Our regional education authority equips secondary schools for robotics lessons and buys by public tender.
We need a small four-wheel drive robot chassis, with its drive electronics, on which pupils mount their own servo and sensors.

1. We take 2,000 a year. Price weighs most in the award; this is a low-cost product.
2. As delivered it fits a tray 250 mm long, 190 mm wide and 150 mm high, and weighs at most 1 kg with its cells.
3. It carries 800 g on top, and reaches 0.5 m/s on a level floor.
4. Loaded, it can turn round within a maze lane 300 mm wide, on vinyl or wood.
5. Apart from the wheels, nothing hangs lower than 8 mm above the floor.
6. It runs at 6 V from rechargeable AA cells. They charge in place within 16 hours from our 12 V adapters (5.5 x 2.1 mm plug). A teacher can replace them with a hand screwdriver.
7. One switch within easy reach cuts all power. A blocked wheel does no damage.
8. Programs are loaded through a USB type B cable. The socket withstands 6 kV contact discharge to IEC 61000-4-2.
9. It takes one standard servo (body 40 x 20 mm, screws at 48 x 10 mm, 30 mm deep below its ears), three M18 barrel sensors looking ahead and obliquely to both sides, and further sensors on M3 or M4 screws ahead of the body.
10. At least eight three-pin connections at 2.54 mm pitch can be reached with the body closed.
11. Every sensor mount takes a 10 N push at its outer edge without a lasting bend.
12. It is used in dry classrooms.
13. The maker is a sheet-metal workshop with bench assembly. It does not weld thin sheet, and a dedicated tool must serve at least 5,000 pieces a year.

The designer's answer:

**Turning in the lane**

The 300 mm lane rules out car steering. With a wheelbase of 128 mm and 30 degrees of lock, the turning radius is 128 / tan 30 = 222 mm, already too wide before any bodywork is added. So I fix all four wheels and let the two sides run at different speeds. There is no linkage to build, but the tyres scrub in every turn, and that sets the drive.

I allow 970 g for the chassis. With the payload each wheel carries 1.77 x 9.81 / 4 = 4.34 N. The track is 144 mm, so a contact patch lies 72 mm sideways and 64 mm lengthwise from the centre. The share of its friction that the motor must overcome is 64 / 96.3. At a friction of 0.7 that is 0.7 x 4.34 x 0.66 x 32.5 mm = 0.065 N m, and I count on 0.07 with rolling drag.

A motor and gearbox for each wheel avoids belts. The common plastic gearmotor with a 1:120 ratio gives 200 rpm and stalls at 0.188 N m and 1.5 A on 6 V. On 65 mm tyres it runs at 0.68 m/s. With all four stalled, 4.1 A through 0.36 ohm drops the supply to 4.5 V, and I count on 0.12 N m at each wheel. The same motor at 1:48 would be faster, but would keep only 0.12 x 48 / 120 = 0.048 N m and couldn't turn the loaded robot. I rate the motor at a quarter of stall, 0.047 N m, so loaded turns must stay short.

The wheel overhangs the gearbox's face by 19.5 mm. Weight and side friction together give 4.34 x 19.5 + 3.0 x 32.5 = 182 N mm, or about 17 MPa in the acetal shaft across its flats. Acetal yields at about 65 MPa, but the load reverses with every revolution of the wheel and the flats end in a notch, so the shaft's fatigue life must be worked out before release. The plain bearings will wear.

**A box drawn round motors and cells**

A moulded body would need a tool for 2,000 pieces a year, which the brief excludes, and a folded tub needs its corners welded or riveted, and leaves the motors to be fitted deep inside it. I use two folded side rails, two end members that wrap their noses, a flat floor and a flat lid. Each rail then takes its motors on the bench, with free access from inside.

The contents settle the size. Five AA cells side by side need a tray 57 mm across. The M3 x 25 motor screws reach 25 mm in from each side, so a width of 108 mm leaves 0.5 mm between the tray and the tips of the front motors' lower screws. That is tight: the screw's length alone may vary by 0.4 mm, so the tolerances have yet to be added up. Lengthwise, the gearbox lugs stop 1.7 mm short of the end walls in a 168 mm box. The battery plug, standing on a board on 8 mm posts, leaves its bent lead 0.95 mm under the lid, and this fixes the rail height at 33 mm.

Hanging the tray below would save room inside, but it is 16 mm high and the floor's underside is only 14.5 mm up. It goes inside, with the board behind it.

Rails, ends and floor are 1.5 mm aluminium 5052; the lid and deck are 2 mm, and the sensor plate is 2.5 mm. Steel of the same thickness would take the deck alone from 127 to 373 g, and the robot past 1 kg. All of these are laser-cut, and only the rails and ends are bent. Clinch nuts in the rails give every cover a proper thread, since 1.5 mm of sheet holds only three turns of M3.

**Where the pupils' parts go**

The lid can't be the working surface: the tyres rise 14 mm above it, and a servo 30 mm deep would hit what lies inside. A deck of 150 x 176 mm stands on four 50 mm brass standoffs. That leaves 22 mm under the servo. With 8 N at its middle, the 66.5 mm of deck between the side slots and beside the servo opening sees 8 x 118 / 4 / 44 = 5 MPa.

Three ring brackets take the M18 sensors, the outer two turned outwards by 30 degrees. These two stand on the outermost holes of their rows, where the barrels pass 5.7 mm beside the middles of the front deck screws and leave them free for a screwdriver. One hole further in, a barrel would lie over its screw. At 6,000 a year they earn a progressive die. A slotted plate on the lid reaches 44.5 mm ahead of the nose for other sensors. A longer plate would look further past the wheels but would eat into the lane: its corners now swing on a circle of 264 mm.

At 8,000 a year, rims and tyres earn moulds. The rim is ABS, pushed onto the shaft's flats over crush ribs. The tyre is a hollow natural-rubber shell whose beads snap behind ridges.

**Power, leads and faults**

Loose alkaline cells would also run the robot and must never be charged, and nothing in the hardware would prevent it. So the battery is a sleeved pack of five NiMH AA cells of 1600 mAh, wired to the battery plug. It lies in a tray without contacts, under a hook-and-loop strap that runs through two slots in the floor.

The pack feeds a resettable fuse on the board, and then the toggle switch, which cuts motors, servo and logic. The switch sits on the upper slant of the rear end member, where a finger reaches it under the deck. The charging socket faces straight back. A diode and 28 ohm limit the charge to (12 - 0.7 - 5.3) / 28 = 0.21 A when flat and about 0.16 A when full, gentle enough to be left overnight.

Each side's two motors share one bridge, and each motor has its own fuse, which holds 0.5 A and trips at 1 A. A jammed wheel draws about 1.2 A. USB carries data only, with clamping diodes at the socket. Ten ports stand under a slot in the lid. No lead crosses a moving joint, and all motor and supply leads end in keyed plugs.

**Building it, and opening it again**

Tray and board go on the floor plate first. The two rails follow with their motors, then the front end and the wired rear end, all screwed from below. Plugs and battery pack go in, and the strap is threaded up through the floor and closed over the pack. The lid arrives with sensor plate and standoffs fitted, then the deck with its brackets, and the wheels are pressed on last.

To change cells, the teacher unplugs the pupils' leads, takes out four deck screws and four lid screws, lifts the battery plug and opens the strap. The M18 sensors stay in their rings. A hatch in the lid would be quicker, but the deck would still cover it. These eight screws get no threadlocker.

**Check against the brief**

- Volume and tooling: met. Only brackets, rims and tyres have tools, at 6,000 to 8,000 pieces a year. Nothing is welded. Price: not costed.
- Tray: met, 225 x 170 x 135.5 mm.
- Mass: not shown yet. About 970 g with cells leaves 30 g for the leads and the small parts on the board, which must still be weighed.
- Payload: met for the deck, 5 MPa against a yield of about 190 MPa; open for the wheel shafts.
- Speed: met, 0.68 m/s less about 5 % for rolling drag.
- Turning in the lane: the 264 mm circle fits. The torque suffices for short turns, but 0.07 N m takes at least 0.07 / 0.188 x 1.5 = 0.56 A, over the motor fuse's holding current. Long loaded turns may trip it, and at a friction near 1.2 the robot stalls. To be tested, but first an electronic cut-off for each motor must replace its fuse, one that carries a turn and opens on a jam.
- Ground clearance: met, 10 mm under the tray's screws.
- Cells: 6 V is met. Charging in 16 hours is to be tested; 0.16 x 16 = 2.56 Ah is 1.6 times the pack's capacity. Replacement by screwdriver is met, also with the M18 sensors fitted, but slow, and a spare pack costs more than single cells.
- Switch: met for motors, servo and logic; the charging circuit lies ahead of it and stays live. Does the buyer accept this? Behind the switch, it would charge only with the robot on. Blocked wheel: to be tested, since 1.2 A is little above the trip current. With all four blocked, each draws only 4.1 / 4 = 1.03 A, so this too needs the cut-off.
- USB type B: met, wall and gap take 2 of the 2.67 mm that a mated plug leaves. Discharge: to be tested.
- Servo and sensors: met, with an opening of 41 x 20.5 mm, 22 mm free below the servo, 19 mm rings and 4.5 mm slots. Ports: met, ten.
- 10 N push: met at the ring brackets, with 10 x 12.5 / 1.54 = 81 MPa beside the hole, and at the sensor plate. At the middle of the plate's front edge it gives 10 x 60 / 8.85 = 68 MPa in the two strips beside a slot, against a yield of about 190 MPa, but at a corner one strip may carry nearly all of it, up to 136 MPa. A 2 mm plate would save 5 g, but would see 136 x 2.5² / 2² = 212 MPa there and stay bent. The plate is also the first thing to meet a wall.
- Dry classrooms: met. The box has open seams and no seals.

design.py (build123d, millimetres) builds the pieces and their assembly, and ends with product, the parts list, where each made piece names the folder of its shop programs. Its other words: bodies: what moves as one, the first standing still; joins: how the copies of a body hold; joints: a tree, each at 0 in the pose drawn; flexible: thin and springy; couples: gears, screws, belts and cables; rolls: how it runs on the floor; cables: drawn only; order: each copy with the way it comes from, and how far; show: about six seconds of the product at work; along: threaded on before the wire is fixed; carries: the load of its use; yearly: how many are made in a year; spec: the ratings, loads, sizes and flows of such a product; drives: what moves each axis; tools: tool points with their payload. Part 1 of 2:

FILE: design.py
"""Four-wheel skid-steer robot platform. It faces -Y, and +X is its left side."""

import math

from build123d import *


# Running gear
TYRE_D = 65
TYRE_W = 26
TRACK = 144
WHEELBASE = 128
AXLE_Z = TYRE_D / 2

# Sheet and holes
SHEET = 1.5
BEND_R = 1.5
M3 = 3
M3_PITCH = 0.5
M3_CLEAR = 3.4
SENSOR_HOLE = 3.2

# Box
BOX_W = 108
BOX_L = 168
RAIL_H = 33
RAIL_FLANGE = 12
RAIL_FLANGE_L = 147
RAIL_GAP = 0.3  # between the rail's nose and the end member
RAIL_RELIEF = 0.8  # the nose stands clear of the bends
RAIL_NOTCH_D = 8  # room for the screws under the standoffs
SHAFT_HOLE = 8
PEG_HOLE = 4.5
NOSE_SLANT = 9.5
SCREW_X = 47
COVER_SCREW_Y = 39.5
FRAME_SCREW_Y = 69
COVER_W = 105
COVER_L = 130
COVER_CORNER = 1.5
LID_T = 2
SEAM = 0.3
LID_SLOT_Y = 41
LID_SLOT_W = 11
LID_SLOT_L = 40
RAIL_BOTTOM = AXLE_Z - RAIL_H / 2
RAIL_TOP = AXLE_Z + RAIL_H / 2
LID_TOP = RAIL_TOP + LID_T
FLOOR_BOTTOM = RAIL_BOTTOM - SHEET
END_H = LID_TOP - FLOOR_BOTTOM  # flush with lid and floor; the thicker lid leaves its top lip 0.5 of play for bends and paint
END_Z = FLOOR_BOTTOM + END_H / 2
END_DEPTH = (BOX_L - COVER_L) / 2 - SEAM
RAIL_SCREW_Z = BOX_W / 2 - SCREW_X
RAIL_SCREWS = [-FRAME_SCREW_Y, -COVER_SCREW_Y, COVER_SCREW_Y, FRAME_SCREW_Y]
END_SCREW_Z = BOX_L / 2 - FRAME_SCREW_Y

# Deck
STANDOFF_L = 50
STANDOFF_AF = 5
STANDOFF_X = 40
STANDOFF_Y = 59
DECK_W = 150
DECK_L = 176
DECK_T = 2
DECK_CORNER = 18
DECK_SLOT_W = 7
SIDE_SLOT_L = 56
SIDE_SLOT_X = 47
SIDE_SLOT_Y = -11
REAR_SLOT_L = 42
REAR_SLOT_Y = 54
DECK_HOLE_D = 7.5
DECK_HOLE_Y = 30
SERVO_W = 20.5  # standard servo, 40 x 20 (40.7 x 20.2 at most) with its screws at 48 x 10
SERVO_L = 41
SERVO_Y = -29
SERVO_SCREWS = (10, 48)
SERVO_HOLE = 4
ROW_PITCH = 8.3
END_ROW_Y = 79
SIDE_ROW_X = 63
SLANT_ROW_X = 44.5
SLANT_ROW_Y = 70.5
SLANT_ROW_ANGLE = 30
SLANT_ROW_COUNT = 7
DECK_BOTTOM = LID_TOP + STANDOFF_L
DECK_TOP = DECK_BOTTOM + DECK_T

# Ring bracket
BRACKET_W = 23
RING_D = 19  # takes an M18 sensor barrel
RING_Z = 21
BRACKET_FACE = 5.6  # from the foot's holes to the front face
BRACKET_HEEL = 3.8
BRACKET_CORNER = 2
BRACKET_HOLES_X = 14
BRACKET_HOLES_Z = 9

# Sensor plate
PLATE_W = 65
PLATE_L = 78
PLATE_T = 2.5
PLATE_CHAMFER = 3
PLATE_ROWS = 6
PLATE_PITCH = 14
PLATE_SLOT_L = 56.5
PLATE_SLOT_W = 4.5
PLATE_BRIDGE = 2.5
PLATE_SCREW_Y = -54.5
PLATE_SCREW_X = (PLATE_SLOT_L - PLATE_SLOT_W) / 2
PLATE_Y = PLATE_SCREW_Y - PLATE_PITCH * (PLATE_ROWS - 1) / 2

# TT gearmotor
GEARBOX_NOSE = 11.3
GEARBOX_BACK = 26.3
GEARBOX_W = 22.5
GEARBOX_T = 18.8
GEARBOX_WALL = 1.2
GEARBOX_CORNER = 5
BEARING_L = 1.8
BEARING_D = 5.5
BOLT_X = 20.5
BOLT_PITCH = 17.5
BOLT_HOLE = 3.1
PEG_D = 4
PIN_X = 11  # gear pin and locating peg
PIN_D = 1.5
PIN_SEAT = 0.6
LUG_X = 14.3
CASE_SCREW_AT = [(-23.7, -5.8), (-23.7, 5.8)]
CASE_SCREW_D = 2
CASE_SCREW_HEAD = 3.4
CASE_SCREW_SINK = 1.4
COLLAR_L = 10.7
COLLAR_T = 16.6
HOOK_X = 32.5
STRAP_W = 8
STRAP_T = 0.6
SHAFT_D = 5.4
SHAFT_FLATS = 3.7
SHAFT_OUT = 9
MOTOR_D = 20.1  # size 130 motor
MOTOR_T = 15.1
CAN_L = 20
CAN_WALL = 0.5
MAGNET_BORE = 13.4
CAP_L = 5
CAP_BOSS = 1.7
MOTOR_BOSS_D = 6
ROTOR_SHAFT_D = 2
TAG_X = 48.5
TAG_Y = 6
TAG_L = 3
MODULE = 0.5
BACKLASH = 0.12
PINION_TEETH = 8
PINION_SHIFT = 0.45
CROWN_TEETH = 27
WHEEL_TEETH = 36
SECOND_TEETH = 16
THIRD_TEETH = 28
GEAR_FACE = 2.3
GEAR_FLOAT = 0.1
MID = -GEARBOX_T / 2
GEAR_TOP = -BEARING_L - GEAR_FLOAT
GEAR_BOTTOM = -GEARBOX_T + BEARING_L + GEAR_FLOAT
CROWN_FACE = MID - 2.8
MOTOR_END = GEARBOX_BACK + CAN_L + CAP_L + CAP_BOSS
LAST_RATIO = WHEEL_TEETH / PINION_TEETH
MIDDLE_RATIO = THIRD_TEETH / SECOND_TEETH
CROWN_RATIO = CROWN_TEETH / PINION_TEETH
MOTOR_FACE_X = BOX_W / 2 - SHEET
WHEEL_RPM = 200
STALL_NM = 0.188  # the gearmotor alone at 6 V, 1.92 kgf cm
RATED_NM = STALL_NM / 4
PEAK_NM = 0.12  # what each wheel gets from the cells with all four stalled; a spot turn with the payload takes 0.07 at a friction of 0.7
MOTOR_OHMS = 4  # 1.5 A stalled, which this torque and speed take through gears of 50 %
PAYLOAD_KG = 0.8

# Rim; z = 0 is the end of the hub
RIM_D = 52
RIM_SEAT_D = 49.2
RIM_BORE_D = 45.6
RIM_MOUTH_D = 46.4
RIM_LIP_D = 47.4
LIP_BLEND = 1
RIM_FLANGE = 1.4
RIM_RIDGE = 0.8  # keeps each bead against its flange
HUB_GAP = 0.5  # to the rail
HUB_X = BOX_W / 2 + HUB_GAP
RIM_MID = TRACK / 2 - HUB_X
RIM_IN = RIM_MID - TYRE_W / 2
RIM_OUT = RIM_MID + TYRE_W / 2
HUB_D = 8.2
HUB_CORE_D = 3.5
HUB_CAP = 2
SOCKET_DEPTH = MOTOR_FACE_X + SHAFT_OUT - HUB_X
CRUSH = 0.1  # each rib in the socket stands this far into the shaft's flat
CRUSH_RIB_R = 0.3
CRUSH_RIB_L = 4
SPOKES = 5
SPOKE_BACK = RIM_OUT - 8
SPOKE_T = 1.8
SPOKE_WALL = 1.4
SPOKE_TIP_W = 5
SPOKE_TIP_SINK = 2
SPOKE_VALLEY = 10
SPOKE_FILLET = 4
SPOKE_EDGE = 1
DISH_D = 16
DISH_FLOOR_D = 11
DISH_DEPTH = 2.5
DISH_BLEND = 1.2
RIB_T = 1.2
ROOT_R = 0.5
POCKET_R = 1
DRAFT = 1

# Tyre
TYRE_STRETCH = 2  # the beads snap over the ridges and grip their seats by this much
BEAD_W = 2.2
SIDEWALL = 2.1
TREAD_T = 2.7
SHOULDER_R = 1.3
SIDE_BULGE = 0.3
TREAD_BLOCKS = 30
GROOVE_W = 0.8  # at the floor
GROOVE_DRAFT = 15
GROOVE_DEPTH = 1.1
CROSS_DEPTH = 0.9
GROOVE_PITCH = 3.9
GROOVE_COUNT = 5
CROSS_KNEE = 2.8
CROSS_SWING = 1

# Battery tray, and its sleeved pack of five AA cells
CELL_PITCH = 14.5
PACK_L = 52
PACK_W = 5 * CELL_PITCH
PACK_H = 15
PACK_LEADS = (-16, -22)  # plus and minus
HOLDER_L = 57
HOLDER_W = 76
HOLDER_H = 16
HOLDER_WALL = 1.5
HOLDER_FLOOR = 2
HOLDER_Y = -22.5
HOLDER_SCREWS = [(0, way * 1.5 * CELL_PITCH) for way in (-1, 1)]  # midway between two cells, with their heads flush
PACK_STRAP_W = 13
PACK_STRAP_T = 1.8
PACK_STRAP_X = (HOLDER_L + PACK_STRAP_T) / 2
PACK_STRAP_Y = -28  # between the front motors' screws and their leads

# Controller board
BOARD_W = 54
BOARD_L = 60
BOARD_T = 1.6
BOARD_CORNER = 2
BOARD_Y = 47
BOARD_HOLE = 3.2
BOARD_POSTS = [(x, y) for y in (-26, 13) for x in (-23, 23)]
POST_L = 8
BOARD_Z = RAIL_BOTTOM + POST_L
BOARD_TOP = BOARD_Z + BOARD_T
XH = {"pitch": 2.5, "hole": 1, "l": 7.4, "w": 5.75, "front": 2.35, "h": 7, "mated": 9.8}  # JST XH; front is from the pins to the keyed wall
VH = {"pitch": 3.96, "hole": 1.7, "ends": 3.9, "w": 8.5, "front": 3.7, "base": 3.2, "h": 9.4, "mated": 16.5}  # JST VH
SOCKET_WALL = 0.75
SOCKET_FLOOR = 2
PLUG_PLAY = 0.1
PLUG_BARB = 0.45
MOTOR_SOCKET_X = 22.5
MOTOR_SOCKET_Y = {-1: -18, 1: -9.4}  # front and rear motor
SUPPLY_SOCKET_Y = -25.3
BATTERY_SOCKET_X = -7
PANEL_SOCKET_X = 10.2
PANEL_POLES = 4
PORTS = 10  # each has three pins: ground, 5 V and signal
PORT_PITCH = 2.54
PORT_PIN = 0.64
PORT_PIN_L = 6
PORT_HOLE = 1
PORT_STACK = 15  # a 14 mm plug then stands out of the lid's slot, where fingers reach it
PORT_Y = LID_SLOT_Y - BOARD_Y
USB = {"w": 12, "l": 16.5, "h": 10.9, "axis": 5.6, "mouth": (8.45, 7.78), "core": (5.6, 3.18), "depth": 8.9}  # USB type B
USB_PINS = [*[(x, y, 0.92) for x in (-1.25, 1.25) for y in (-15, -13)], (-6.02, -10.3, 2.33), (6.02, -10.3, 2.33)]  # from its mouth: x, y, hole
USB_GAP = 0.5  # to the rear wall; wall and gap stay within the 2.67 mm that a mated plug leaves
USB_HOLE = 12
USB_Y = BOX_L / 2 - SHEET - USB_GAP - BOARD_Y

# Switch and charging socket in the rear end member
SWITCH_X = -18
SWITCH_D = 6
SWITCH_BUSH = 9
SWITCH_CASE = (13.2, 7.9, 9.7)
SWITCH_PIVOT = 6.9
SWITCH_LEVER = 11
SWITCH_THROW = 25
SWITCH_TAGS = (-4.7, 0)
SWITCH_TAG_L = 4.2
JACK_X = -SWITCH_X
JACK_D = 8
JACK_L = 9
JACK_TAGS = (0, 3)
JACK_TAG_L = 4
PANEL_PITCH = 0.75
PANEL_PLAY = 0.3
PANEL_NUT_H = 2

# Wiring
MOTOR_WIRE = 1.2  # 24 AWG
SUPPLY_WIRE = 1.7  # 22 AWG, in the 1.7 to 3 mm that VH contacts grip
WIRE_BEND = 3  # diameters
MOTOR_ARCH = {-1: 44.5, 1: 40}  # front and rear motor
MOTOR_PAIR = 1.5
LEAD_LANES = (15.5, 18)  # the panel's leads pass the ports at these x, two on each side

# Fasteners
HEAD_D = 6.4
HEAD_H = 1.9
NUT_AF = 5.5
NUT_H = 2.4
WASHER_T = 0.5
LOCK_WASHER_T = 0.8
KEPS_WASHER_D = 6.5
CLINCH_SHANK = 4.2
STANDOFF_THREAD = 8

UP = (Align.CENTER, Align.CENTER, Align.MIN)
DOWN = (Align.CENTER, Align.CENTER, Align.MAX)
CORNERS = [(1, -1), (-1, -1), (-1, 1), (1, 1)]  # front left, front right, rear right, rear left
WHEEL_ANGLES = [20, -17, 36, 0]


def corners(x, y):
    return [(side * x, end * y) for side, end in CORNERS]


def both_sides(half):
    """A closed outline from its half at y > 0."""
    return [*half, *[(x, -y) for x, y in reversed(half)]]


def near(shapes, *spots):
    return [min(shapes, key=lambda s: (s.center() - Vector(spot)).length) for spot in spots]


# ---------------------------------------------------------------- sheet metal


def rail_nose():
    """Upper half of the web's pointed end, which lies inside the end member."""
    tip = BOX_L / 2 - SHEET - RAIL_GAP
    slant = BOX_L / 2 - NOSE_SLANT + AXLE_Z - FLOOR_BOTTOM - (SHEET + RAIL_GAP) * math.sqrt(2)
    shoulder = RAIL_H / 2 - SHEET - BEND_R - RAIL_RELIEF
    return [(RAIL_FLANGE_L / 2, shoulder), (slant - shoulder, shoulder), (tip, slant - tip)]


def rail_holes():
    """Shaft, peg and bolt holes of the two gearmotors: x, y, diameter."""
    one = [(0, 0, SHAFT_HOLE), (PIN_X, 0, PEG_HOLE), (BOLT_X, BOLT_PITCH / 2, M3_CLEAR), (BOLT_X, -BOLT_PITCH / 2, M3_CLEAR)]
    return [(end * (WHEELBASE / 2 - back), y, d) for end in (-1, 1) for back, y, d in one]


def make_side_rail():
    """A channel along X; z = 0 is the outside of the web, and +Y is up."""
    with BuildPart() as rail:
        with BuildSketch(Plane.YZ) as channel:
            Rectangle(RAIL_H, RAIL_FLANGE, align=(Align.CENTER, Align.MIN))
            fillet(channel.vertices().group_by(Axis.Y)[0], BEND_R + SHEET)
            with Locations((0, SHEET)):
                RectangleRounded(RAIL_H - 2 * SHEET, 2 * RAIL_FLANGE, BEND_R, align=(Align.CENTER, Align.MIN), mode=Mode.SUBTRACT)
        extrude(amount=RAIL_FLANGE_L / 2, both=True)
        with BuildSketch():
            Polygon(*both_sides(rail_nose())[::-1], align=None)
            mirror(about=Plane.YZ)
        extrude(amount=SHEET)
        with BuildSketch():
            for x, y, d in rail_holes():
                with Locations((x, y)):
                    Circle(d / 2)
        extrude(amount=SHEET, mode=Mode.SUBTRACT)
        with BuildSketch(Plane.XZ):
            with Locations([(x, RAIL_SCREW_Z) for x in RAIL_SCREWS]):
                Circle(CLINCH_SHANK / 2)  # seats of the M3 clinch nuts
        extrude(amount=RAIL_H, both=True, mode=Mode.SUBTRACT)
        with BuildSketch(Plane.XZ):
            with Locations([(end * STANDOFF_Y, BOX_W / 2 - STANDOFF_X) for end in (-1, 1)]):
                Circle(RAIL_NOTCH_D / 2)
        extrude(amount=-RAIL_H, mode=Mode.SUBTRACT)
    return rail.part


def end_profile(inset):
    """The end member's outside (inset 0) or inside (inset SHEET), from one lip round the nose to the other."""
    run = inset * math.tan(math.radians(22.5))
    half = [(END_H / 2 - inset, END_DEPTH), (END_H / 2 - inset, NOSE_SLANT + run), (END_H / 2 - NOSE_SLANT - run, inset)]
    return [*half, *[(-y, z) for y, z in reversed(half)]]


def make_end_member():
    """It wraps the rails' noses; z = 0 is its outer face, and X runs across the robot."""
    with BuildPart() as member:
        with BuildSketch(Plane.YZ) as section:
            Polygon(*end_profile(0)[::-1], *end_profile(SHEET), align=None)
            fillet(near(section.vertices(), *end_profile(0)[1:-1]), BEND_R + SHEET)
            fillet(near(section.vertices(), *end_profile(SHEET)[1:-1]), BEND_R)
        extrude(amount=BOX_W / 2, both=True)
        with BuildSketch(Plane.XZ):
            with Locations((-SCREW_X, END_SCREW_Z), (SCREW_X, END_SCREW_Z)):
                Circle(M3_CLEAR / 2)
        extrude(amount=END_H, both=True, mode=Mode.SUBTRACT)
    return member.part


def panel_seats():
    """Switch, charging socket and USB plug on the outside of the rear end member, with Z outward, and their holes."""
    switch = Plane((SWITCH_X, (END_H - NOSE_SLANT) / 2, NOSE_SLANT / 2), x_dir=(1, 0, 0), z_dir=(0, 1, -1))
    jack, usb = (Plane((x, z - END_Z, 0), x_dir=(1, 0, 0), z_dir=(0, 0, -1)) for x, z in ((JACK_X, END_Z), (0, BOARD_TOP + USB["axis"])))
    return [(switch, SWITCH_D + PANEL_PLAY), (jack, JACK_D + PANEL_PLAY), (usb, USB_HOLE)]


def make_rear_end_member():
    with BuildPart() as member:
        add(make_end_member())
        for seat, d in panel_seats():
            with Locations(seat):
                Hole(d / 2, 2 * SHEET)
    return member.part


def make_lid():
    with BuildPart() as lid:
        with BuildSketch():
            RectangleRounded(COVER_W, COVER_L, COVER_CORNER)
            with Locations(corners(SCREW_X, COVER_SCREW_Y), corners(STANDOFF_X, STANDOFF_Y), (-PLATE_SCREW_X, PLATE_SCREW_Y), (PLATE_SCREW_X, PLATE_SCREW_Y)):
                Circle(M3_CLEAR / 2, mode=Mode.SUBTRACT)
            with Locations((0, LID_SLOT_Y)):
                SlotOverall(LID_SLOT_L, LID_SLOT_W, mode=Mode.SUBTRACT)  # over the board's ports
        extrude(amount=LID_T)
    return lid.part


HOLDER_SCREWS_AT = [(x, HOLDER_Y + y) for x, y in HOLDER_SCREWS]
POSTS_AT = [(x, BOARD_Y + y) for x, y in BOARD_POSTS]


def make_floor_plate():
    with BuildPart() as floor:
        with BuildSketch():
            RectangleRounded(COVER_W, COVER_L, COVER_CORNER)
            with Locations(corners(SCREW_X, COVER_SCREW_Y), HOLDER_SCREWS_AT, POSTS_AT):
                Circle(M3_CLEAR / 2, mode=Mode.SUBTRACT)
            with Locations((-PACK_STRAP_X, PACK_STRAP_Y), (PACK_STRAP_X, PACK_STRAP_Y)):
                SlotOverall(PACK_STRAP_W + 3, PACK_STRAP_T + 0.7, rotation=90, mode=Mode.SUBTRACT)  # for the battery strap
        extrude(amount=SHEET)
    return floor.part


def slant_row(side, end):
    """The middle of a corner's row of holes, with X along the row."""
    return Location((side * SLANT_ROW_X, end * SLANT_ROW_Y), -side * end * SLANT_ROW_ANGLE)


def make_deck():
    with BuildPart() as deck:
        with BuildSketch():
            RectangleRounded(DECK_W, DECK_L, DECK_CORNER)
            with Locations((0, SERVO_Y)):
                Rectangle(SERVO_W, SERVO_L, mode=Mode.SUBTRACT)
                with GridLocations(*SERVO_SCREWS, 2, 2):
                    Circle(SERVO_HOLE / 2, mode=Mode.SUBTRACT)
            with Locations((-SIDE_SLOT_X, SIDE_SLOT_Y), (SIDE_SLOT_X, SIDE_SLOT_Y)):
                SlotOverall(SIDE_SLOT_L, DECK_SLOT_W, rotation=90, mode=Mode.SUBTRACT)
            with Locations((0, REAR_SLOT_Y)):
                SlotOverall(REAR_SLOT_L, DECK_SLOT_W, mode=Mode.SUBTRACT)
            with Locations((0, DECK_HOLE_Y)):
                Circle(DECK_HOLE_D / 2, mode=Mode.SUBTRACT)
            with Locations(corners(STANDOFF_X, STANDOFF_Y)):
                Circle(M3_CLEAR / 2, mode=Mode.SUBTRACT)
            with Locations([slant_row(side, end) for side, end in CORNERS]):
                with GridLocations(ROW_PITCH, 0, SLANT_ROW_COUNT, 1):
                    Circle(SENSOR_HOLE / 2, mode=Mode.SUBTRACT)
            with GridLocations(ROW_PITCH, 2 * END_ROW_Y, 3, 2):
                Circle(SENSOR_HOLE / 2, mode=Mode.SUBTRACT)
            with GridLocations(2 * SIDE_ROW_X, ROW_PITCH, 2, 3):
                Circle(SENSOR_HOLE / 2, mode=Mode.SUBTRACT)
        extrude(amount=DECK_T)
    return deck.part


def make_sensor_plate():
    short = (PLATE_SLOT_L - PLATE_BRIDGE) / 2
    with BuildPart() as plate:
        with BuildSketch() as blank:
            Rectangle(PLATE_W, PLATE_L)
            chamfer(blank.vertices(), PLATE_CHAMFER)
            with GridLocations(0, PLATE_PITCH, 1, PLATE_ROWS - 2):
                SlotOverall(PLATE_SLOT_L, PLATE_SLOT_W, mode=Mode.SUBTRACT)
            with GridLocations(short + PLATE_BRIDGE, PLATE_PITCH * (PLATE_ROWS - 1), 2, 2):
                SlotOverall(short, PLATE_SLOT_W, mode=Mode.SUBTRACT)
        extrude(amount=PLATE_T)
    return plate.part


def make_ring_bracket():
    """The foot's middle hole is the origin, and the ring faces -Y."""
    bend_top = SHEET + BEND_R
    with BuildPart() as bracket:
        with BuildSketch(Plane.YZ) as angle:
            with Locations((-BRACKET_FACE, 0)):
                Rectangle(BRACKET_FACE + BRACKET_HEEL, bend_top, align=(Align.MIN, Align.MIN))
            fillet(near(angle.vertices(), (-BRACKET_FACE, 0)), bend_top - 1e-4)
            with Locations((SHEET - BRACKET_FACE, SHEET)):
                RectangleRounded(BRACKET_W, BRACKET_W, BEND_R, align=(Align.MIN, Align.MIN), mode=Mode.SUBTRACT)
        extrude(amount=BRACKET_W / 2, both=True)
        fillet(bracket.edges().filter_by(Axis.Z).group_by(Axis.Y)[-1], BRACKET_CORNER)
        with BuildSketch(Plane.XZ.offset(BRACKET_FACE)):
            with Locations((0, bend_top)):
                Rectangle(BRACKET_W, RING_Z - bend_top, align=(Align.CENTER, Align.MIN))
            with Locations((0, RING_Z)):
                Circle(BRACKET_W / 2)
                Circle(RING_D / 2, mode=Mode.SUBTRACT)
            with Locations((-BRACKET_HOLES_X / 2, BRACKET_HOLES_Z), (BRACKET_HOLES_X / 2, BRACKET_HOLES_Z)):
                Circle(SENSOR_HOLE / 2, mode=Mode.SUBTRACT)
        extrude(amount=-SHEET)
        with GridLocations(ROW_PITCH, 0, 3, 1):
            Hole(SENSOR_HOLE / 2)
    return bracket.part


# ---------------------------------------------------------------- wheel


def spoke_face():
    """The spokes' outer face as (r, z): the floor of the dish, its brim, and the tips inside the barrel."""
    brim = RIM_OUT - 0.2
    return [(0, brim - DISH_DEPTH), (DISH_FLOOR_D / 2, brim - DISH_DEPTH), (DISH_D / 2, brim), (RIM_BORE_D / 2 + 0.6, brim - SPOKE_TIP_SINK)]


def off_axis(edge):
    return math.hypot(edge.center().X, edge.center().Y)


def make_rim():
    flange, seat, bore, hub = RIM_D / 2, RIM_SEAT_D / 2, RIM_BORE_D / 2, HUB_D / 2 + 0.3
    tip = spoke_face()[-1][0]
    ceiling = [(hub - 0.5, spoke_face()[0][1] - SPOKE_T), (SPOKE_VALLEY + 2, RIM_OUT - SPOKE_T - 1), (tip, spoke_face()[-1][1] - SPOKE_T)]
    bead = TYRE_W / 2 - RIM_FLANGE
    ridge = bead - BEAD_W - 0.1
    outside = both_sides([(flange, TYRE_W / 2), (flange, bead + 0.1), (seat, bead), (seat, ridge), (seat + RIM_RIDGE, ridge - 0.1), (seat + RIM_RIDGE, ridge - 1), (seat, ridge - 1.2)])
    inside = [(RIM_MOUTH_D / 2 + 0.4, RIM_IN), (RIM_MOUTH_D / 2, RIM_IN + 0.4), (bore, SPOKE_BACK), (bore + 0.15, RIM_OUT - 1.4), (RIM_LIP_D / 2, RIM_OUT)]
    with BuildPart() as rim:
        with BuildSketch(Plane.XY.offset(SPOKE_BACK)) as star:
            points = []
            for k in range(SPOKES):
                turn = 360 * k / SPOKES
                points += [Vector(tip + 1, -SPOKE_TIP_W / 2).rotate(Axis.Z, turn), Vector(tip + 1, SPOKE_TIP_W / 2).rotate(Axis.Z, turn), Vector(SPOKE_VALLEY, 0).rotate(Axis.Z, turn + 180 / SPOKES)]
            Polygon(*points, align=None)
            fillet(star.vertices().sort_by_distance((0, 0, 0))[:SPOKES], SPOKE_FILLET)
        extrude(amount=RIM_OUT - SPOKE_BACK, taper=2 * DRAFT)
        with BuildSketch(Plane.XZ) as web:
            Polygon((0, SPOKE_BACK), (tip, SPOKE_BACK), *spoke_face()[::-1], align=None)
            fillet(near(web.vertices(), *spoke_face()[1:3]), DISH_BLEND)
        revolve(axis=Axis.Z, mode=Mode.INTERSECT)
        slope = max((f for f in rim.faces() if f.normal_at().Z > 0.9), key=lambda f: f.area)
        fillet([e for e in slope.outer_wire().edges() if off_axis(e) < tip - 1], SPOKE_EDGE)
        with BuildPart(mode=Mode.PRIVATE) as pocket:  # each spoke is cored from behind
            with BuildSketch(Plane.XY.offset(SPOKE_BACK)):
                add(star.sketch_local)
                offset(amount=-SPOKE_WALL)
                Circle(bore - 0.1, mode=Mode.INTERSECT)
                Circle(hub, mode=Mode.SUBTRACT)
                with Locations((RIB_T / 2 / math.sin(math.pi / SPOKES), 0)):  # ribs run from the hub to the valleys
                    Polygon((0, 0), *[Vector(RIM_D, 0).rotate(Axis.Z, way * 180 / SPOKES) for way in (-1, 1)], align=None, mode=Mode.INTERSECT)
                offset(amount=-POCKET_R)
                offset(amount=POCKET_R)
            extrude(amount=RIM_OUT - SPOKE_BACK)
            draft([f for f in pocket.faces() if abs(f.normal_at().Z) < 0.5], Plane.XY.offset(SPOKE_BACK), DRAFT)
            with BuildSketch(Plane.XZ.rotated((0, 0, 180))):
                with BuildLine():
                    ThreePointArc(*ceiling)
                    Polyline(ceiling[-1], (tip, SPOKE_BACK), (ceiling[0][0], SPOKE_BACK), ceiling[0])
                make_face()
            revolve(axis=Axis.Z, mode=Mode.INTERSECT)
            walls = [f for f in pocket.faces() if abs(f.normal_at().Z) < 0.1]
            fillet([e for wall in walls for e in wall.edges() if e.bounding_box().min.Z > SPOKE_BACK + 1], ROOT_R)
        add([pocket.part.rotate(Axis.Z, 360 * k / SPOKES, transform=True) for k in range(SPOKES)], mode=Mode.SUBTRACT)
        with BuildSketch(Plane.XZ) as barrel:
            Polygon(*[(r, RIM_MID + z) for r, z in outside][::-1], *inside[::-1], align=None)
            fillet(near(barrel.vertices(), (flange, RIM_OUT)), 0.6)
            fillet(near(barrel.vertices(), *inside[-2:]), LIP_BLEND)
            fillet(near(barrel.vertices(), *[(r, RIM_MID + z) for r, z in outside if r == seat]), ROOT_R)
            Polygon((0, 0), (HUB_D / 2 - 0.4, 0), (HUB_D / 2, 0.4), (hub, SPOKE_BACK), (0, SPOKE_BACK), align=None)
        revolve(axis=Axis.Z)
        with BuildSketch():  # for the TT gearmotor's 5.4 mm shaft with two flats
            Circle(SHAFT_D / 2)
            Rectangle(SHAFT_FLATS, SHAFT_D, mode=Mode.INTERSECT)
        extrude(amount=SOCKET_DEPTH, mode=Mode.SUBTRACT)
        chamfer(rim.faces().sort_by(Axis.Z)[0].inner_wires()[0].edges(), 0.4)
        with Locations((0, 0, SOCKET_DEPTH)):
            with GridLocations(SHAFT_FLATS + 2 * (CRUSH_RIB_R - CRUSH), 0, 2, 1):
                Cylinder(CRUSH_RIB_R, CRUSH_RIB_L, align=DOWN)
                with Locations((0, 0, -CRUSH_RIB_L)):
                    Cone(CRUSH_RIB_R / 2, CRUSH_RIB_R, 1, align=DOWN)  # lead-in
            Cone(HUB_CORE_D / 2, HUB_CORE_D / 2 - 0.2, spoke_face()[0][1] - HUB_CAP - SOCKET_DEPTH, align=UP, mode=Mode.SUBTRACT)
    return rim.part


def tyre_hollow():
    """Half of the tyre's inside as (r, z), from the bead's toe to the back of the tread."""
    bore, toe = (RIM_SEAT_D - TYRE_STRETCH) / 2, TYRE_W / 2 - RIM_FLANGE - BEAD_W
    wall, crown = TYRE_W / 2 - SIDEWALL, TYRE_D / 2 - TREAD_T
    return [(bore, toe), (RIM_SEAT_D / 2 + RIM_RIDGE + 0.2, toe), (crown - 1.8, wall), (crown - 0.8, wall), (crown, wall - 0.8)]


def make_tyre():
    """A hollow shell about Z, with its middle at z = 0."""
    crown, bore, lip = TYRE_D / 2, (RIM_SEAT_D - TYRE_STRETCH) / 2, RIM_D / 2 + 0.05
    side, edge, bead = TYRE_W / 2, TYRE_W / 2 - SIDE_BULGE, TYRE_W / 2 - RIM_FLANGE
    with BuildPart() as tyre:
        with BuildSketch(Plane.XZ) as section:
            with BuildLine():
                Polyline((crown - TREAD_T, 0), *tyre_hollow()[::-1], (bore, bead), (lip, bead), (lip, edge))
                ThreePointArc((lip, edge), ((lip + crown) / 2, side), (crown, edge))
                Line((crown, edge), (crown, 0))
                mirror(about=Plane.XZ)
            make_face()
            fillet(near(section.vertices(), (crown, edge), (crown, -edge)), SHOULDER_R)
            with Locations((crown, 0)):
                with GridLocations(0, GROOVE_PITCH, 1, GROOVE_COUNT):
                    Trapezoid(GROOVE_W + 4 * GROOVE_DEPTH * math.tan(math.radians(GROOVE_DRAFT)), 2 * GROOVE_DEPTH, 90 - GROOVE_DRAFT, rotation=90, mode=Mode.SUBTRACT)
        revolve(axis=Axis.Z)
        wave = [(-side - 1, -1.4 * CROSS_SWING), (-CROSS_KNEE, CROSS_SWING), (CROSS_KNEE, -CROSS_SWING), (side + 1, 1.4 * CROSS_SWING)]
        with BuildPart(mode=Mode.PRIVATE) as cross_groove:
            with BuildSketch(Plane((crown - CROSS_DEPTH, 0, 0), x_dir=(0, 0, 1), z_dir=(1, 0, 0))):
                Polygon(*[(a, b - GROOVE_W / 2) for a, b in wave], *[(a, b + GROOVE_W / 2) for a, b in wave[::-1]], align=None)
            extrude(amount=2 * CROSS_DEPTH, taper=-GROOVE_DRAFT)
        with PolarLocations(0, TREAD_BLOCKS):
            add(cross_groove.part, mode=Mode.SUBTRACT)
    return tyre.part


# ---------------------------------------------------------------- gearmotor
# The mounting face is z = 0, the wheel's shaft points to +Z, and the motor lies at -X.


def motor_plane(x):
    return Plane((-x, 0, MID), x_dir=(0, 1, 0), z_dir=(1, 0, 0))


def motor_section(d, t):
    with BuildSketch(mode=Mode.PRIVATE) as section:
        Circle(d / 2)
        Rectangle(d, t, mode=Mode.INTERSECT)
    return section.sketch


def gearbox_half(keep):
    length, bolts = GEARBOX_NOSE + GEARBOX_BACK, [(-BOLT_X, way * BOLT_PITCH / 2) for way in (-1, 1)]
    with BuildPart() as case:
        with BuildSketch() as outline:
            with Locations((-GEARBOX_BACK, 0)):
                Rectangle(length, GEARBOX_W, align=(Align.MIN, Align.CENTER))
            fillet(outline.vertices().group_by(Axis.X)[-1], GEARBOX_CORNER)
        extrude(amount=-GEARBOX_T)
        with BuildSketch(Plane.XY.offset(-GEARBOX_WALL)):
            add(outline.sketch)
            offset(amount=-GEARBOX_WALL)
            with Locations(bolts):
                Circle(BOLT_HOLE / 2 + 0.9, mode=Mode.SUBTRACT)
            with Locations(CASE_SCREW_AT):
                Circle(CASE_SCREW_D + 0.1, mode=Mode.SUBTRACT)
        extrude(amount=2 * GEARBOX_WALL - GEARBOX_T, mode=Mode.SUBTRACT)
        with BuildSketch(Plane.XY, Plane.XY.offset(BEARING_L - GEARBOX_T)):  # bosses of the plain bearings and the pin
            Circle(BEARING_D / 2 + GEARBOX_WALL)
            with Locations((-PIN_X, 0)):
                Circle(PEG_D / 2)
        extrude(amount=-BEARING_L)
        with Locations((-PIN_X, 0, 0)):
            Cylinder(PEG_D / 2, SHEET, align=UP)  # locating peg
        with BuildSketch(Plane.XY.offset(MID)):  # lug
            with Locations((GEARBOX_NOSE, 0)):
                Rectangle(LUG_X - GEARBOX_NOSE + 2.5, 5, align=(Align.MIN, Align.CENTER))
            with Locations((LUG_X, 0)):
                Circle(1.4, mode=Mode.SUBTRACT)
        extrude(amount=1.4, both=True)
        with BuildSketch(motor_plane(GEARBOX_BACK)):  # collar round the motor
            add(motor_section(GEARBOX_W - 0.2, COLLAR_T))
            add(motor_section(MOTOR_D, MOTOR_T), mode=Mode.SUBTRACT)
        extrude(amount=-COLLAR_L)
        with Locations([(-HOOK_X, 0, MID + way * (COLLAR_T / 2 + 0.5)) for way in (-1, 1)]):
            Box(2, STRAP_W / 2, 1)  # hooks for the strap
        with BuildSketch(motor_plane(GEARBOX_BACK)):
            Circle(MOTOR_BOSS_D / 2)
        extrude(amount=GEARBOX_WALL, mode=Mode.SUBTRACT)
        Hole(BEARING_D / 2)
        with Locations(bolts):
            Hole(BOLT_HOLE / 2)
        with Locations((-PIN_X, 0, MID)):
            Cylinder(PIN_D / 2, GEARBOX_T - 2 * PIN_SEAT, mode=Mode.SUBTRACT)
        with Locations([(x, y, -GEARBOX_T) for x, y in CASE_SCREW_AT]):
            Cylinder(CASE_SCREW_HEAD / 2, CASE_SCREW_SINK, align=UP, mode=Mode.SUBTRACT)
            Cylinder(CASE_SCREW_D / 2, GEARBOX_T - GEARBOX_WALL, align=UP, mode=Mode.SUBTRACT)
        split(bisect_by=Plane.XY.offset(MID), keep=keep)
    return case.part


def make_gearbox_outer_half():
    return gearbox_half(Keep.TOP)


def make_gearbox_inner_half():
    return gearbox_half(Keep.BOTTOM)


def make_gearbox_fixings():
    """The gear pin, and the two screws that close the halves."""
    with BuildPart() as fixings:
        with Locations((-PIN_X, 0, MID)):
            Cylinder(PIN_D / 2, GEARBOX_T - 2 * PIN_SEAT)
        with Locations([(x, y, CASE_SCREW_SINK - GEARBOX_T) for x, y in CASE_SCREW_AT]):
            Cylinder(CASE_SCREW_HEAD / 2 - 0.1, CASE_SCREW_SINK - 0.2, align=DOWN)
            Cylinder(CASE_SCREW_D / 2, 15, align=UP)
    return fixings.part


def spur(teeth, shift=0.0, turn=0.0):
    """An involute outline of 20 degrees with a tooth on +X; turn is in pitches."""
    pitch, angle = MODULE * teeth / 2, math.radians(20)
    base, root, tip = pitch * math.cos(angle), pitch + MODULE * (shift - 1.25), pitch + MODULE * min(1 + shift, 1.2)
    thick = MODULE * (math.pi / 2 + 2 * shift * math.tan(angle)) - BACKLASH / 2
    involute = lambda a: math.tan(a) - a
    half = lambda r: math.degrees(thick / 2 / pitch + involute(angle) - involute(math.acos(base / max(r, base))))
    with BuildSketch(mode=Mode.PRIVATE) as gear:
        with BuildLine():
            for k in range(teeth):
                spot = lambda r, way, ahead=0: Vector(r, 0).rotate(Axis.Z, 360 * (k + ahead + turn) / teeth + way * half(r))
                for way in (-1, 1):
                    ThreePointArc(spot(root, way), spot((root + tip) / 2, way), spot(tip, way))
                Line(spot(tip, -1), spot(tip, 1))
                Line(spot(root, 1), spot(root, -1, 1))
        make_face()
    return gear.sketch


def make_output_shaft():
    with BuildPart() as shaft:
        with Locations((0, 0, MID)):
            Cylinder(SHAFT_D / 2, GEARBOX_T + 2 * SHAFT_OUT)
        chamfer(shaft.edges().filter_by(GeomType.CIRCLE), 0.3)
        with Locations((0, 0, MID)):
            with GridLocations(SHAFT_FLATS + SHAFT_D, 0, 2, 1):
                with Locations([(0, 0, end * (GEARBOX_T + SHAFT_OUT + 1) / 2) for end in (-1, 1)]):
                    Box(SHAFT_D, SHAFT_D, SHAFT_OUT, mode=Mode.SUBTRACT)  # two flats at each end
        with BuildSketch(Plane.XY.offset(GEAR_TOP)):
            add(spur(WHEEL_TEETH, -PINION_SHIFT))
        extrude(amount=-GEAR_FACE)
    return shaft.part


def make_third_gear():
    step = GEAR_TOP - GEAR_FACE - 0.3
    with BuildPart() as gear:
        with BuildSketch(Plane.XY.offset(GEAR_TOP)):
            add(spur(PINION_TEETH, PINION_SHIFT, 0.5))
        extrude(amount=step - GEAR_TOP)
        with BuildSketch(Plane.XY.offset(step)):
            add(spur(THIRD_TEETH, 0, 0.5))
        extrude(amount=-2)
        with Locations((0, 0, step)):
            Cylinder(PIN_D, step - CROWN_FACE - GEAR_FLOAT, align=DOWN)
        Hole(PIN_D / 2 + 0.03)
    return gear.part


def make_second_gear():
    top = GEAR_TOP - GEAR_FACE - GEAR_FLOAT
    with BuildPart() as gear:
        with BuildSketch(Plane.XY.offset(top)):
            add(spur(SECOND_TEETH))
        extrude(amount=-GEAR_FACE)
        with Locations((0, 0, top)):
            Cylinder(SHAFT_D / 2 + 0.6, top - GEAR_BOTTOM, align=DOWN)
        with BuildSketch(Plane.XY.offset(GEAR_BOTTOM)):
            add(spur(WHEEL_TEETH, -PINION_SHIFT))
        extrude(amount=GEAR_FACE)
        Hole(BEARING_D / 2)
    return gear.part


def make_crown_gear():
    pitch = MODULE * CROWN_TEETH / 2
    with BuildPart() as gear:
        with BuildSketch(Plane.YZ.offset(pitch - 0.2)):
            with Locations((0, CROWN_FACE)):
                Polygon((-0.42, 0), (0.42, 0), (0.1, 2 * MODULE), (-0.1, 2 * MODULE), align=None)
        tooth = extrude(amount=0.8, mode=Mode.PRIVATE)
        with Locations((0, 0, CROWN_FACE)):
            Cylinder(pitch + 0.7, 1.7, align=DOWN)
        with PolarLocations(0, CROWN_TEETH):
            add(tooth)
        with BuildSketch(Plane.XY.offset(GEAR_BOTTOM)):
            add(spur(PINION_TEETH, PINION_SHIFT, 0.5))
        extrude(amount=CROWN_FACE - GEAR_BOTTOM)
        Hole(PIN_D / 2 + 0.03)
    return gear.part


def make_motor_pinion():
    with BuildPart() as pinion:
        with BuildSketch(Plane.YZ.offset(-PIN_X - 6)):
            add(spur(PINION_TEETH, PINION_SHIFT))
            Circle(ROTOR_SHAFT_D / 2, mode=Mode.SUBTRACT)
        extrude(amount=-5)
    return pinion.part


def make_motor_rotor():
    """Shaft, three wound poles and commutator, along X."""
    with BuildPart() as rotor:
        with BuildSketch(Plane.YZ.offset(-PIN_X - 6)):
            Circle(ROTOR_SHAFT_D / 2)
        extrude(amount=PIN_X + 6.8 - MOTOR_END)
        with BuildSketch(Plane.YZ.offset(-GEARBOX_BACK - 5)):
            Circle(MAGNET_BORE / 2 - 0.3)
            with PolarLocations(MAGNET_BORE / 2, 3):
                Rectangle(7, 1.4, mode=Mode.SUBTRACT)
        extrude(amount=-10)
        with BuildSketch(Plane.YZ.offset(-GEARBOX_BACK - 2.5)):
            with PolarLocations(3.2, 3, 60):
                RectangleRounded(3.4, 4.6, 1)
        extrude(amount=-15)
        with BuildSketch(Plane.YZ.offset(-GEARBOX_BACK - CAN_WALL - GEAR_FLOAT)):
            Circle(2)
        extrude(amount=-(CAN_L + CAP_L - CAN_WALL - 1 - 2 * GEAR_FLOAT))
    return rotor.part


def make_motor_can():
    """The steel can with its two magnets and the front bush."""
    with BuildPart() as can:
        with BuildSketch(motor_plane(GEARBOX_BACK)):
            add(motor_section(MOTOR_D, MOTOR_T))
        extrude(amount=-CAN_L)
        with BuildSketch(motor_plane(GEARBOX_BACK + CAN_WALL)):
            add(motor_section(MOTOR_D - 2 * CAN_WALL, MOTOR_T - 2 * CAN_WALL))
        extrude(amount=-CAN_L, mode=Mode.SUBTRACT)
        with BuildSketch(motor_plane(GEARBOX_BACK + 4)):
            add(motor_section(MOTOR_D - CAN_WALL, MOTOR_T - 4))
            Circle(MAGNET_BORE / 2, mode=Mode.SUBTRACT)
        extrude(amount=-12)
        with BuildSketch(motor_plane(GEARBOX_BACK)):
            Circle(MOTOR_BOSS_D / 2)
        extrude(amount=1.6)
        with BuildSketch(motor_plane(GEARBOX_BACK)):
            Circle(ROTOR_SHAFT_D / 2 + 0.02)
        extrude(amount=2, both=True, mode=Mode.SUBTRACT)
    return can.part


def make_motor_cap():  # without its brushes
    with BuildPart() as cap:
        with BuildSketch(motor_plane(GEARBOX_BACK + CAN_L)):
            add(motor_section(MOTOR_D, MOTOR_T))
        extrude(amount=-CAP_L)
        with BuildSketch(motor_plane(MOTOR_END)):
            Circle(5)
        extrude(amount=CAP_BOSS)
        with BuildSketch(motor_plane(GEARBOX_BACK + CAN_L)):
            add(motor_section(MOTOR_D - 3, MOTOR_T - 3))
        extrude(amount=1 - CAP_L, mode=Mode.SUBTRACT)
        with BuildSketch(motor_plane(MOTOR_END - 0.5)):
            Circle(ROTOR_SHAFT_D / 2 + 0.02)  # rear bush
        extrude(amount=CAP_L, mode=Mode.SUBTRACT)
    return cap.part


def make_motor_tags():
    with BuildPart() as tags:
        with Locations([(-TAG_X, way * TAG_Y, MID - MOTOR_T / 2) for way in (-1, 1)]):
            Box(2, 0.4, TAG_L, align=DOWN)
    return tags.part


def make_motor_strap():
    reach = MOTOR_END - HOOK_X + 3
    with BuildPart() as strap:
        with BuildSketch(Plane.XZ) as loop:
            with Locations((-MOTOR_END - STRAP_T, MID)):
                Rectangle(reach + STRAP_T, COLLAR_T + 2 * STRAP_T, align=(Align.MIN, Align.CENTER))
            fillet(loop.vertices().group_by(Axis.X)[0], 2 + STRAP_T)
            with Locations((-MOTOR_END, MID)):
                RectangleRounded(2 * reach, COLLAR_T, 2, align=(Align.MIN, Align.CENTER), mode=Mode.SUBTRACT)
        extrude(amount=STRAP_W / 2, both=True)
        with Locations((-HOOK_X, 0, MID)):
            Box(2, STRAP_W / 2 + 0.4, GEARBOX_T, mode=Mode.SUBTRACT)  # windows that catch the hooks
    return strap.part


# ---------------------------------------------------------------- electrics


def make_holder_tray():
    with BuildPart() as tray:
        with BuildSketch():
            RectangleRounded(HOLDER_L, HOLDER_W, 1)
        extrude(amount=HOLDER_H)
        with Locations((0, 0, HOLDER_FLOOR)):
            Box(HOLDER_L - 2 * HOLDER_WALL, HOLDER_W - 2 * HOLDER_WALL, HOLDER_H, align=UP, mode=Mode.SUBTRACT)
        with Locations((0, -HOLDER_W / 2, HOLDER_H)):
            Box(HOLDER_L / 2, 4 * HOLDER_WALL, HOLDER_H * 0.7, mode=Mode.SUBTRACT)  # room for a finger
        with Locations([(x, y, HOLDER_FLOOR) for x, y in HOLDER_SCREWS]):
            CounterSinkHole(M3_CLEAR / 2, 1.12 * M3, counter_sink_angle=90)
    return tray.part


def make_battery_pack():
    """Five cells side by side in a shrunk sleeve; they lie along X."""
    with BuildPart() as pack:
        with BuildSketch(Plane.YZ):
            with Locations((0, PACK_H / 2)):
                SlotOverall(PACK_W, PACK_H)
        extrude(amount=PACK_L / 2, both=True)
    return pack.part


def make_battery_strap():
    """Closed round the floor plate, tray and pack; z = 0 is the top of the floor plate, and the strap opens over the pack."""
    inside = SHEET + HOLDER_FLOOR + PACK_H
    with BuildPart() as strap:
        with BuildSketch(Plane.XZ):
            with Locations((0, inside / 2 - SHEET)):
                RectangleRounded(HOLDER_L + 2 * PACK_STRAP_T, inside + 2 * PACK_STRAP_T, PACK_STRAP_T)
                Rectangle(HOLDER_L, inside, mode=Mode.SUBTRACT)
        extrude(amount=PACK_STRAP_W / 2, both=True)
    return strap.part


def sockets():
    """Place, series and pins of the four motor sockets, the battery's and the rear panel's; the pins lie along X, and the latch faces +Y."""
    motors = [(Location((side * MOTOR_SOCKET_X, MOTOR_SOCKET_Y[end]), 90 * side), XH, 2) for side, end in CORNERS]
    return [*motors, *[(Location((x, SUPPLY_SOCKET_Y), 180), VH, pins) for x, pins in ((BATTERY_SOCKET_X, 2), (PANEL_SOCKET_X, PANEL_POLES))]]

def make_controller_board():
    with BuildPart() as board:
        with BuildSketch():
            RectangleRounded(BOARD_W, BOARD_L, BOARD_CORNER)
            with Locations(BOARD_POSTS):
                Circle(BOARD_HOLE / 2, mode=Mode.SUBTRACT)
            for place, series, pins in sockets():
                with Locations(place):
                    with GridLocations(series["pitch"], 0, pins, 1):
                        Circle(series["hole"] / 2, mode=Mode.SUBTRACT)
            with Locations((0, PORT_Y)):
                with GridLocations(PORT_PITCH, PORT_PITCH, PORTS, 3):
                    Circle(PORT_HOLE / 2, mode=Mode.SUBTRACT)
            for x, y, d in USB_PINS:
                with Locations((x, USB_Y + y)):
                    Circle(d / 2, mode=Mode.SUBTRACT)
        extrude(amount=BOARD_T)
    return board.part


def make_port_header():
    """Three rows of square pins in two plastic bars."""
    with BuildPart() as header:
        with Locations((0, 0, 0), (0, 0, PORT_STACK - PORT_PITCH)):
            Box(PORTS * PORT_PITCH, 3 * PORT_PITCH, PORT_PITCH, align=UP)
        with Locations((0, 0, -3)):
            with GridLocations(PORT_PITCH, PORT_PITCH, PORTS, 3):
                Box(PORT_PIN, PORT_PIN, 3 + PORT_STACK + PORT_PIN_L, align=UP)
    return header.part


def make_usb_socket():  # without its contact springs
    """Its mouth lies at y = 0, and faces +Y."""
    with BuildPart() as usb:
        Box(USB["w"], USB["l"], USB["h"], align=(Align.CENTER, Align.MAX, Align.MIN))
        with BuildSketch(Plane.XZ):
            with Locations((0, USB["axis"])):
                mouth = Rectangle(*USB["mouth"])
                chamfer(mouth.vertices().group_by(Axis.Y)[-1], 1.4)
            with Locations((0, USB["axis"])):
                Rectangle(*USB["core"], mode=Mode.SUBTRACT)
        extrude(amount=USB["depth"], mode=Mode.SUBTRACT)
        for x, y, d in USB_PINS:
            with Locations((x, y, 1)):
                Cylinder(0.35 * d, 4.4, align=DOWN)
    return usb.part


def posts(series, pins, top):
    with BuildPart(mode=Mode.PRIVATE) as row:
        with Locations((0, 0, -3.4)):
            with GridLocations(series["pitch"], 0, pins, 1):
                Cylinder(series["hole"] / 2 - 0.1, top + 3.4, align=UP)
    return row.part


def make_motor_socket():
    length, width, height, front = XH["l"], XH["w"], XH["h"], XH["front"]
    with BuildPart() as header:
        with Locations((0, front - width / 2)):
            Box(length, width, height, align=UP)
            with Locations((0, 0, SOCKET_FLOOR)):
                Box(length - 2 * SOCKET_WALL, width - 2 * SOCKET_WALL, height, align=UP, mode=Mode.SUBTRACT)
        chamfer(header.faces().sort_by(Axis.Z)[-1].inner_wires()[0].edges(), 0.3)
        with Locations([(way * 1.9, front, SOCKET_FLOOR) for way in (-1, 1)]):
            Box(1, 3 * SOCKET_WALL, height, align=UP, mode=Mode.SUBTRACT)  # key slots, which free the latch wall
        with Locations((0, front, height - 2)):
            Box(1.6, 3 * SOCKET_WALL, 1.4, mode=Mode.SUBTRACT)  # window for the barb
        add(posts(XH, 2, height - 1.2))
    return header.part


def make_motor_plug():
    length, width = (XH[k] - 2 * (SOCKET_WALL + PLUG_PLAY) for k in "lw")
    height, face = XH["h"], XH["front"] - SOCKET_WALL - PLUG_PLAY
    with BuildPart() as housing:
        with Locations((0, face - width / 2, SOCKET_FLOOR)):
            Box(length, width, XH["mated"] - SOCKET_FLOOR, align=UP)
        chamfer(housing.edges().group_by(Axis.Z)[0], 0.3)
        with Locations((0, face - width / 2, XH["mated"])):
            Box(XH["l"], width + 1, 1, align=DOWN)  # grip
        with Locations([(way * 1.9, face, SOCKET_FLOOR + 0.5) for way in (-1, 1)]):
            Box(0.7, 2 * SOCKET_WALL, height - SOCKET_FLOOR, align=UP)  # keys
        with BuildSketch(Plane.YZ):
            Polygon((face, height - 2.6), (face + PLUG_BARB, height - 1.4), (face, height - 1.4), align=None)
        extrude(amount=0.6, both=True)
        add(posts(XH, 2, height - 1), mode=Mode.SUBTRACT)
    return housing.part


def supply_socket(pins):
    """A wafer with a barbed wall, which also keys the plug."""
    length, face, base, top = VH["pitch"] * (pins - 1) + VH["ends"], VH["front"] - PLUG_BARB, VH["base"], VH["h"]
    with BuildPart() as header:
        with Locations((0, VH["front"] - VH["w"] / 2)):
            Box(length, VH["w"], base, align=UP)
        with BuildSketch(Plane.YZ):
            Polygon((face - SOCKET_WALL, base), (face, base), (face, top - 2), (VH["front"], top - 2), (face, top), (face - SOCKET_WALL, top), align=None)
        extrude(amount=length / 2 - 1.5, both=True)
        add(posts(VH, pins, top + 1.5))
    return header.part


def supply_plug(pins):
    """A housing with a rocking latch, which a finger presses at its top."""
    length, back, top = VH["pitch"] * (pins - 1) + VH["ends"], VH["front"] - VH["w"], VH["mated"]
    face, arm, hook = VH["front"] - PLUG_BARB - SOCKET_WALL - PLUG_PLAY, VH["front"] + PLUG_PLAY, VH["h"] - 2 - PLUG_PLAY
    with BuildPart() as housing:
        with Locations((0, (face + back) / 2, VH["base"])):
            Box(length, face - back, top - VH["base"], align=UP)
        chamfer(housing.edges().group_by(Axis.Z)[0], 0.3)
        with BuildSketch(Plane.YZ):
            Polygon((arm, hook - 1.6), (arm + 0.8, hook - 1.6), (arm + 0.8, top - 3), (arm + 1.9, top), (arm + 1, top), (arm, top - 2.6),
                    (face, top - 2.6), (face, top - 3.6), (arm, top - 3.6), (arm, hook), (arm - PLUG_BARB, hook), align=None)
        extrude(amount=2, both=True)
        add(posts(VH, pins, VH["h"] + 2), mode=Mode.SUBTRACT)
    return housing.part


def make_battery_socket():
    return supply_socket(2)


def make_battery_plug():
    return supply_plug(2)


def make_panel_socket():
    return supply_socket(PANEL_POLES)


def make_panel_plug():
    return supply_plug(PANEL_POLES)


def make_switch_bush():
    with BuildPart() as bush:
        Cylinder(SWITCH_D / 2, SWITCH_BUSH, align=UP)
        chamfer(bush.edges().group_by(Axis.Z)[-1], 0.4)
        Box(*SWITCH_CASE[:2], 0.6, align=DOWN)  # steel cover of the case
        with Locations((0, 0, SWITCH_PIVOT - 0.4 * SWITCH_D)):
            Cylinder(0.36 * SWITCH_D + 0.05, SWITCH_BUSH, align=UP, mode=Mode.SUBTRACT)
    return bush.part


def make_switch_case():  # without its spring and contacts
    length, width, depth = SWITCH_CASE
    with BuildPart() as case:
        with Locations((0, 0, -depth)):
            Box(length - 0.4, width - 0.4, depth - 0.6, align=UP)
        chamfer(case.edges().group_by(Axis.Z)[0], 0.5)
    return case.part


def make_switch_tags():
    with BuildPart() as tags:
        with Locations([(x, 0, -SWITCH_CASE[2]) for x in SWITCH_TAGS]):
            Box(0.8, 2, SWITCH_TAG_L, align=DOWN)
    return tags.part


def make_switch_lever():
    with BuildPart() as lever:
        Sphere(0.36 * SWITCH_D)
        Cone(1, 1.5, SWITCH_LEVER, align=UP)
        with Locations((0, 0, SWITCH_LEVER)):
            Sphere(1.5)
    return lever.part


def make_charging_socket():
    """For a 5.5 x 2.1 barrel plug; the flange seats on z = 0."""
    with BuildPart() as jack:
        Cylinder(JACK_D / 2 + 1, 2, align=UP)
        Cylinder(JACK_D / 2, JACK_L, align=DOWN)
        chamfer(jack.edges().group_by(Axis.Z)[0] + jack.edges().group_by(Axis.Z)[-1], 0.4)
        with Locations((0, 0, 1.5 - JACK_L)):
            Cylinder(2.9, 2 * JACK_L, align=UP, mode=Mode.SUBTRACT)
    return jack.part


def make_charging_contacts():  # without the sleeve's spring
    with BuildPart() as contacts:
        with Locations((0, 0, 1.5 - JACK_L)):
            Cylinder(1, JACK_L - 1, align=UP)  # centre pin, plus
        with Locations([(x, 0, -JACK_L) for x in JACK_TAGS]):
            Box(0.4, 2, JACK_TAG_L, align=DOWN)
    return contacts.part


# ---------------------------------------------------------------- fasteners


def cross_screw(length, head_d=HEAD_D, head_h=HEAD_H, brim=0.5):
    """A domed head with a cross recess; a JIS B 1111 truss head if no other is given."""
    with BuildPart() as screw:
        with BuildSketch(Plane.XZ):
            with BuildLine():
                Polyline((0, head_h), (0, -length), (M3 / 2 - 0.35, -length), (M3 / 2, 0.35 - length), (M3 / 2, 0), (head_d / 2 - 0.2, 0), (head_d / 2, 0.2), (head_d / 2, brim))
                TangentArc((0, head_h), (head_d / 2, brim), tangent=(1, 0))
            make_face()
        revolve(axis=Axis.Z)
        with BuildSketch(Plane.XZ, Plane.YZ):
            Polygon((-0.5, head_h - 1.6), (0.5, head_h - 1.6), (1.8, head_h + 0.1), (-1.8, head_h + 0.1), align=None)
        extrude(amount=0.35, both=True, mode=Mode.SUBTRACT)
    return screw.part


def make_short_screw():
    return cross_screw(6)


def make_board_screw():
    return cross_screw(5)


def make_long_screw():
    return cross_screw(8)


def make_motor_screw():  # ISO 7045 M3 x 25
    return cross_screw(25, 5.6, 2.4, 1)


def make_holder_screw():  # ISO 10642 M3 x 8
    with BuildPart() as screw:
        with BuildSketch(Plane.XZ):
            Polygon((0, 0), (0, -8), (1.2, -8), (M3 / 2, -7.7), (M3 / 2, -1.86), (1.12 * M3, 0), align=None)
        revolve(axis=Axis.Z)
        with BuildSketch():
            RegularPolygon(1, 6, major_radius=False)
        extrude(amount=-1.3, mode=Mode.SUBTRACT)
    return screw.part


def hexagon(flats, height, bore=0):
    with BuildPart() as piece:
        Cylinder(0.59 * flats, height, align=UP)
        chamfer(piece.edges().filter_by(GeomType.CIRCLE), 0.08 * flats)
        with BuildSketch():
            RegularPolygon(flats / 2, 6, major_radius=False)
        extrude(amount=height, mode=Mode.INTERSECT)
        if bore:
            Hole(bore / 2)
    return piece.part


def make_nut():
    return hexagon(NUT_AF, NUT_H, M3)


def make_keps_nut():
    with BuildPart() as nut:
        with BuildSketch():
            Circle(KEPS_WASHER_D / 2)
            with PolarLocations(KEPS_WASHER_D / 2, 8):
                Rectangle(1, 1, mode=Mode.SUBTRACT)
        extrude(amount=LOCK_WASHER_T)
        with Locations((0, 0, LOCK_WASHER_T)):
            add(hexagon(NUT_AF, NUT_H))
        Hole(M3 / 2)
    return nut.part


def make_switch_nut():
    return hexagon(SWITCH_D + 2, PANEL_NUT_H, SWITCH_D)


def make_socket_nut():
    return hexagon(JACK_D + 2, PANEL_NUT_H, JACK_D)


def make_board_post():
    return hexagon(STANDOFF_AF, POST_L, M3)


def make_standoff():
    with BuildPart() as standoff:
        add(hexagon(STANDOFF_AF, STANDOFF_L))
        with Locations((0, 0, 0), (0, 0, STANDOFF_L - STANDOFF_THREAD)):
            Cylinder(M3 / 2, STANDOFF_THREAD, align=UP, mode=Mode.SUBTRACT)
    return standoff.part


def make_washer():
    with BuildPart() as washer:
        Cylinder(3.5, WASHER_T, align=UP)
        Hole(1.6)
    return washer.part


def make_lock_washer():
    with BuildPart() as washer:
        Cylinder(3.1, LOCK_WASHER_T, align=UP)
        Hole(1.8)
        with Locations(Location((3.1, 0, LOCK_WASHER_T / 2), (30, 0, 0))):
            Box(3.1, 0.25, 4 * LOCK_WASHER_T, mode=Mode.SUBTRACT)
    return washer.part


def make_clinch_nut():
    with BuildPart() as nut:
        Cylinder(3.15, 1.5, align=UP)
        Cylinder(CLINCH_SHANK / 2, 0.9, align=DOWN)
        Hole(M3 / 2)
    return nut.part


# ---------------------------------------------------------------- places

FLIP = Rotation(180, 0, 0)
RAILS = [Plane((side * BOX_W / 2, 0, AXLE_Z), x_dir=(0, -side, 0), z_dir=(-side, 0, 0)).location for side in (1, -1)]
ENDS = [Plane((0, end * BOX_L / 2, END_Z), x_dir=(end, 0, 0), z_dir=(0, -end, 0)).location for end in (-1, 1)]
MOTORS = [Plane((side * MOTOR_FACE_X, end * WHEELBASE / 2, AXLE_Z), x_dir=(0, end, 0), z_dir=(side, 0, 0)).location for side, end in CORNERS]
BOLTS = [motor * Pos(-BOLT_X, way * BOLT_PITCH / 2) for motor in MOTORS for way in (-1, 1)]
CLINCH_NUTS = [rail * Location((x, way * (RAIL_H / 2 - SHEET), RAIL_SCREW_Z), (90 * way, 0, 0)) for rail in RAILS for way in (1, -1) for x in RAIL_SCREWS]
BRACKETS = [Pos(0, 0, DECK_TOP) * place for place in (slant_row(-1, -1) * Pos(-2 * ROW_PITCH, 0), Pos(0, -END_ROW_Y), slant_row(1, -1) * Pos(2 * ROW_PITCH, 0))]  # the outer two leave the deck screws free
BRACKET_SCREWS = [bracket * Pos(way * ROW_PITCH, 0) for bracket in BRACKETS for way in (-1, 1)]
PLATE_SCREWS = [Pos(way * PLATE_SCREW_X, PLATE_SCREW_Y) for way in (-1, 1)]
HOLDER = Pos(0, HOLDER_Y, RAIL_BOTTOM)
SOCKETS = [Pos(0, BOARD_Y, BOARD_TOP) * place for place, _, _ in sockets()]
SWITCH = ENDS[1] * panel_seats()[0][0].offset(-SHEET).location
JACK = ENDS[1] * panel_seats()[1][0].location
CROWN_TURNS = -LAST_RATIO * MIDDLE_RATIO * LAST_RATIO


def turned(x, ratio):
    """Each gearmotor's gear on the axis at x, turned by its ratio to the wheel."""
    return [motor * Pos(x, 0) * Rot(0, 0, ratio * angle) for motor, angle in zip(MOTORS, WHEEL_ANGLES)]


WHEELS = [place * Pos(0, 0, HUB_X - MOTOR_FACE_X) for place in turned(0, 1)]
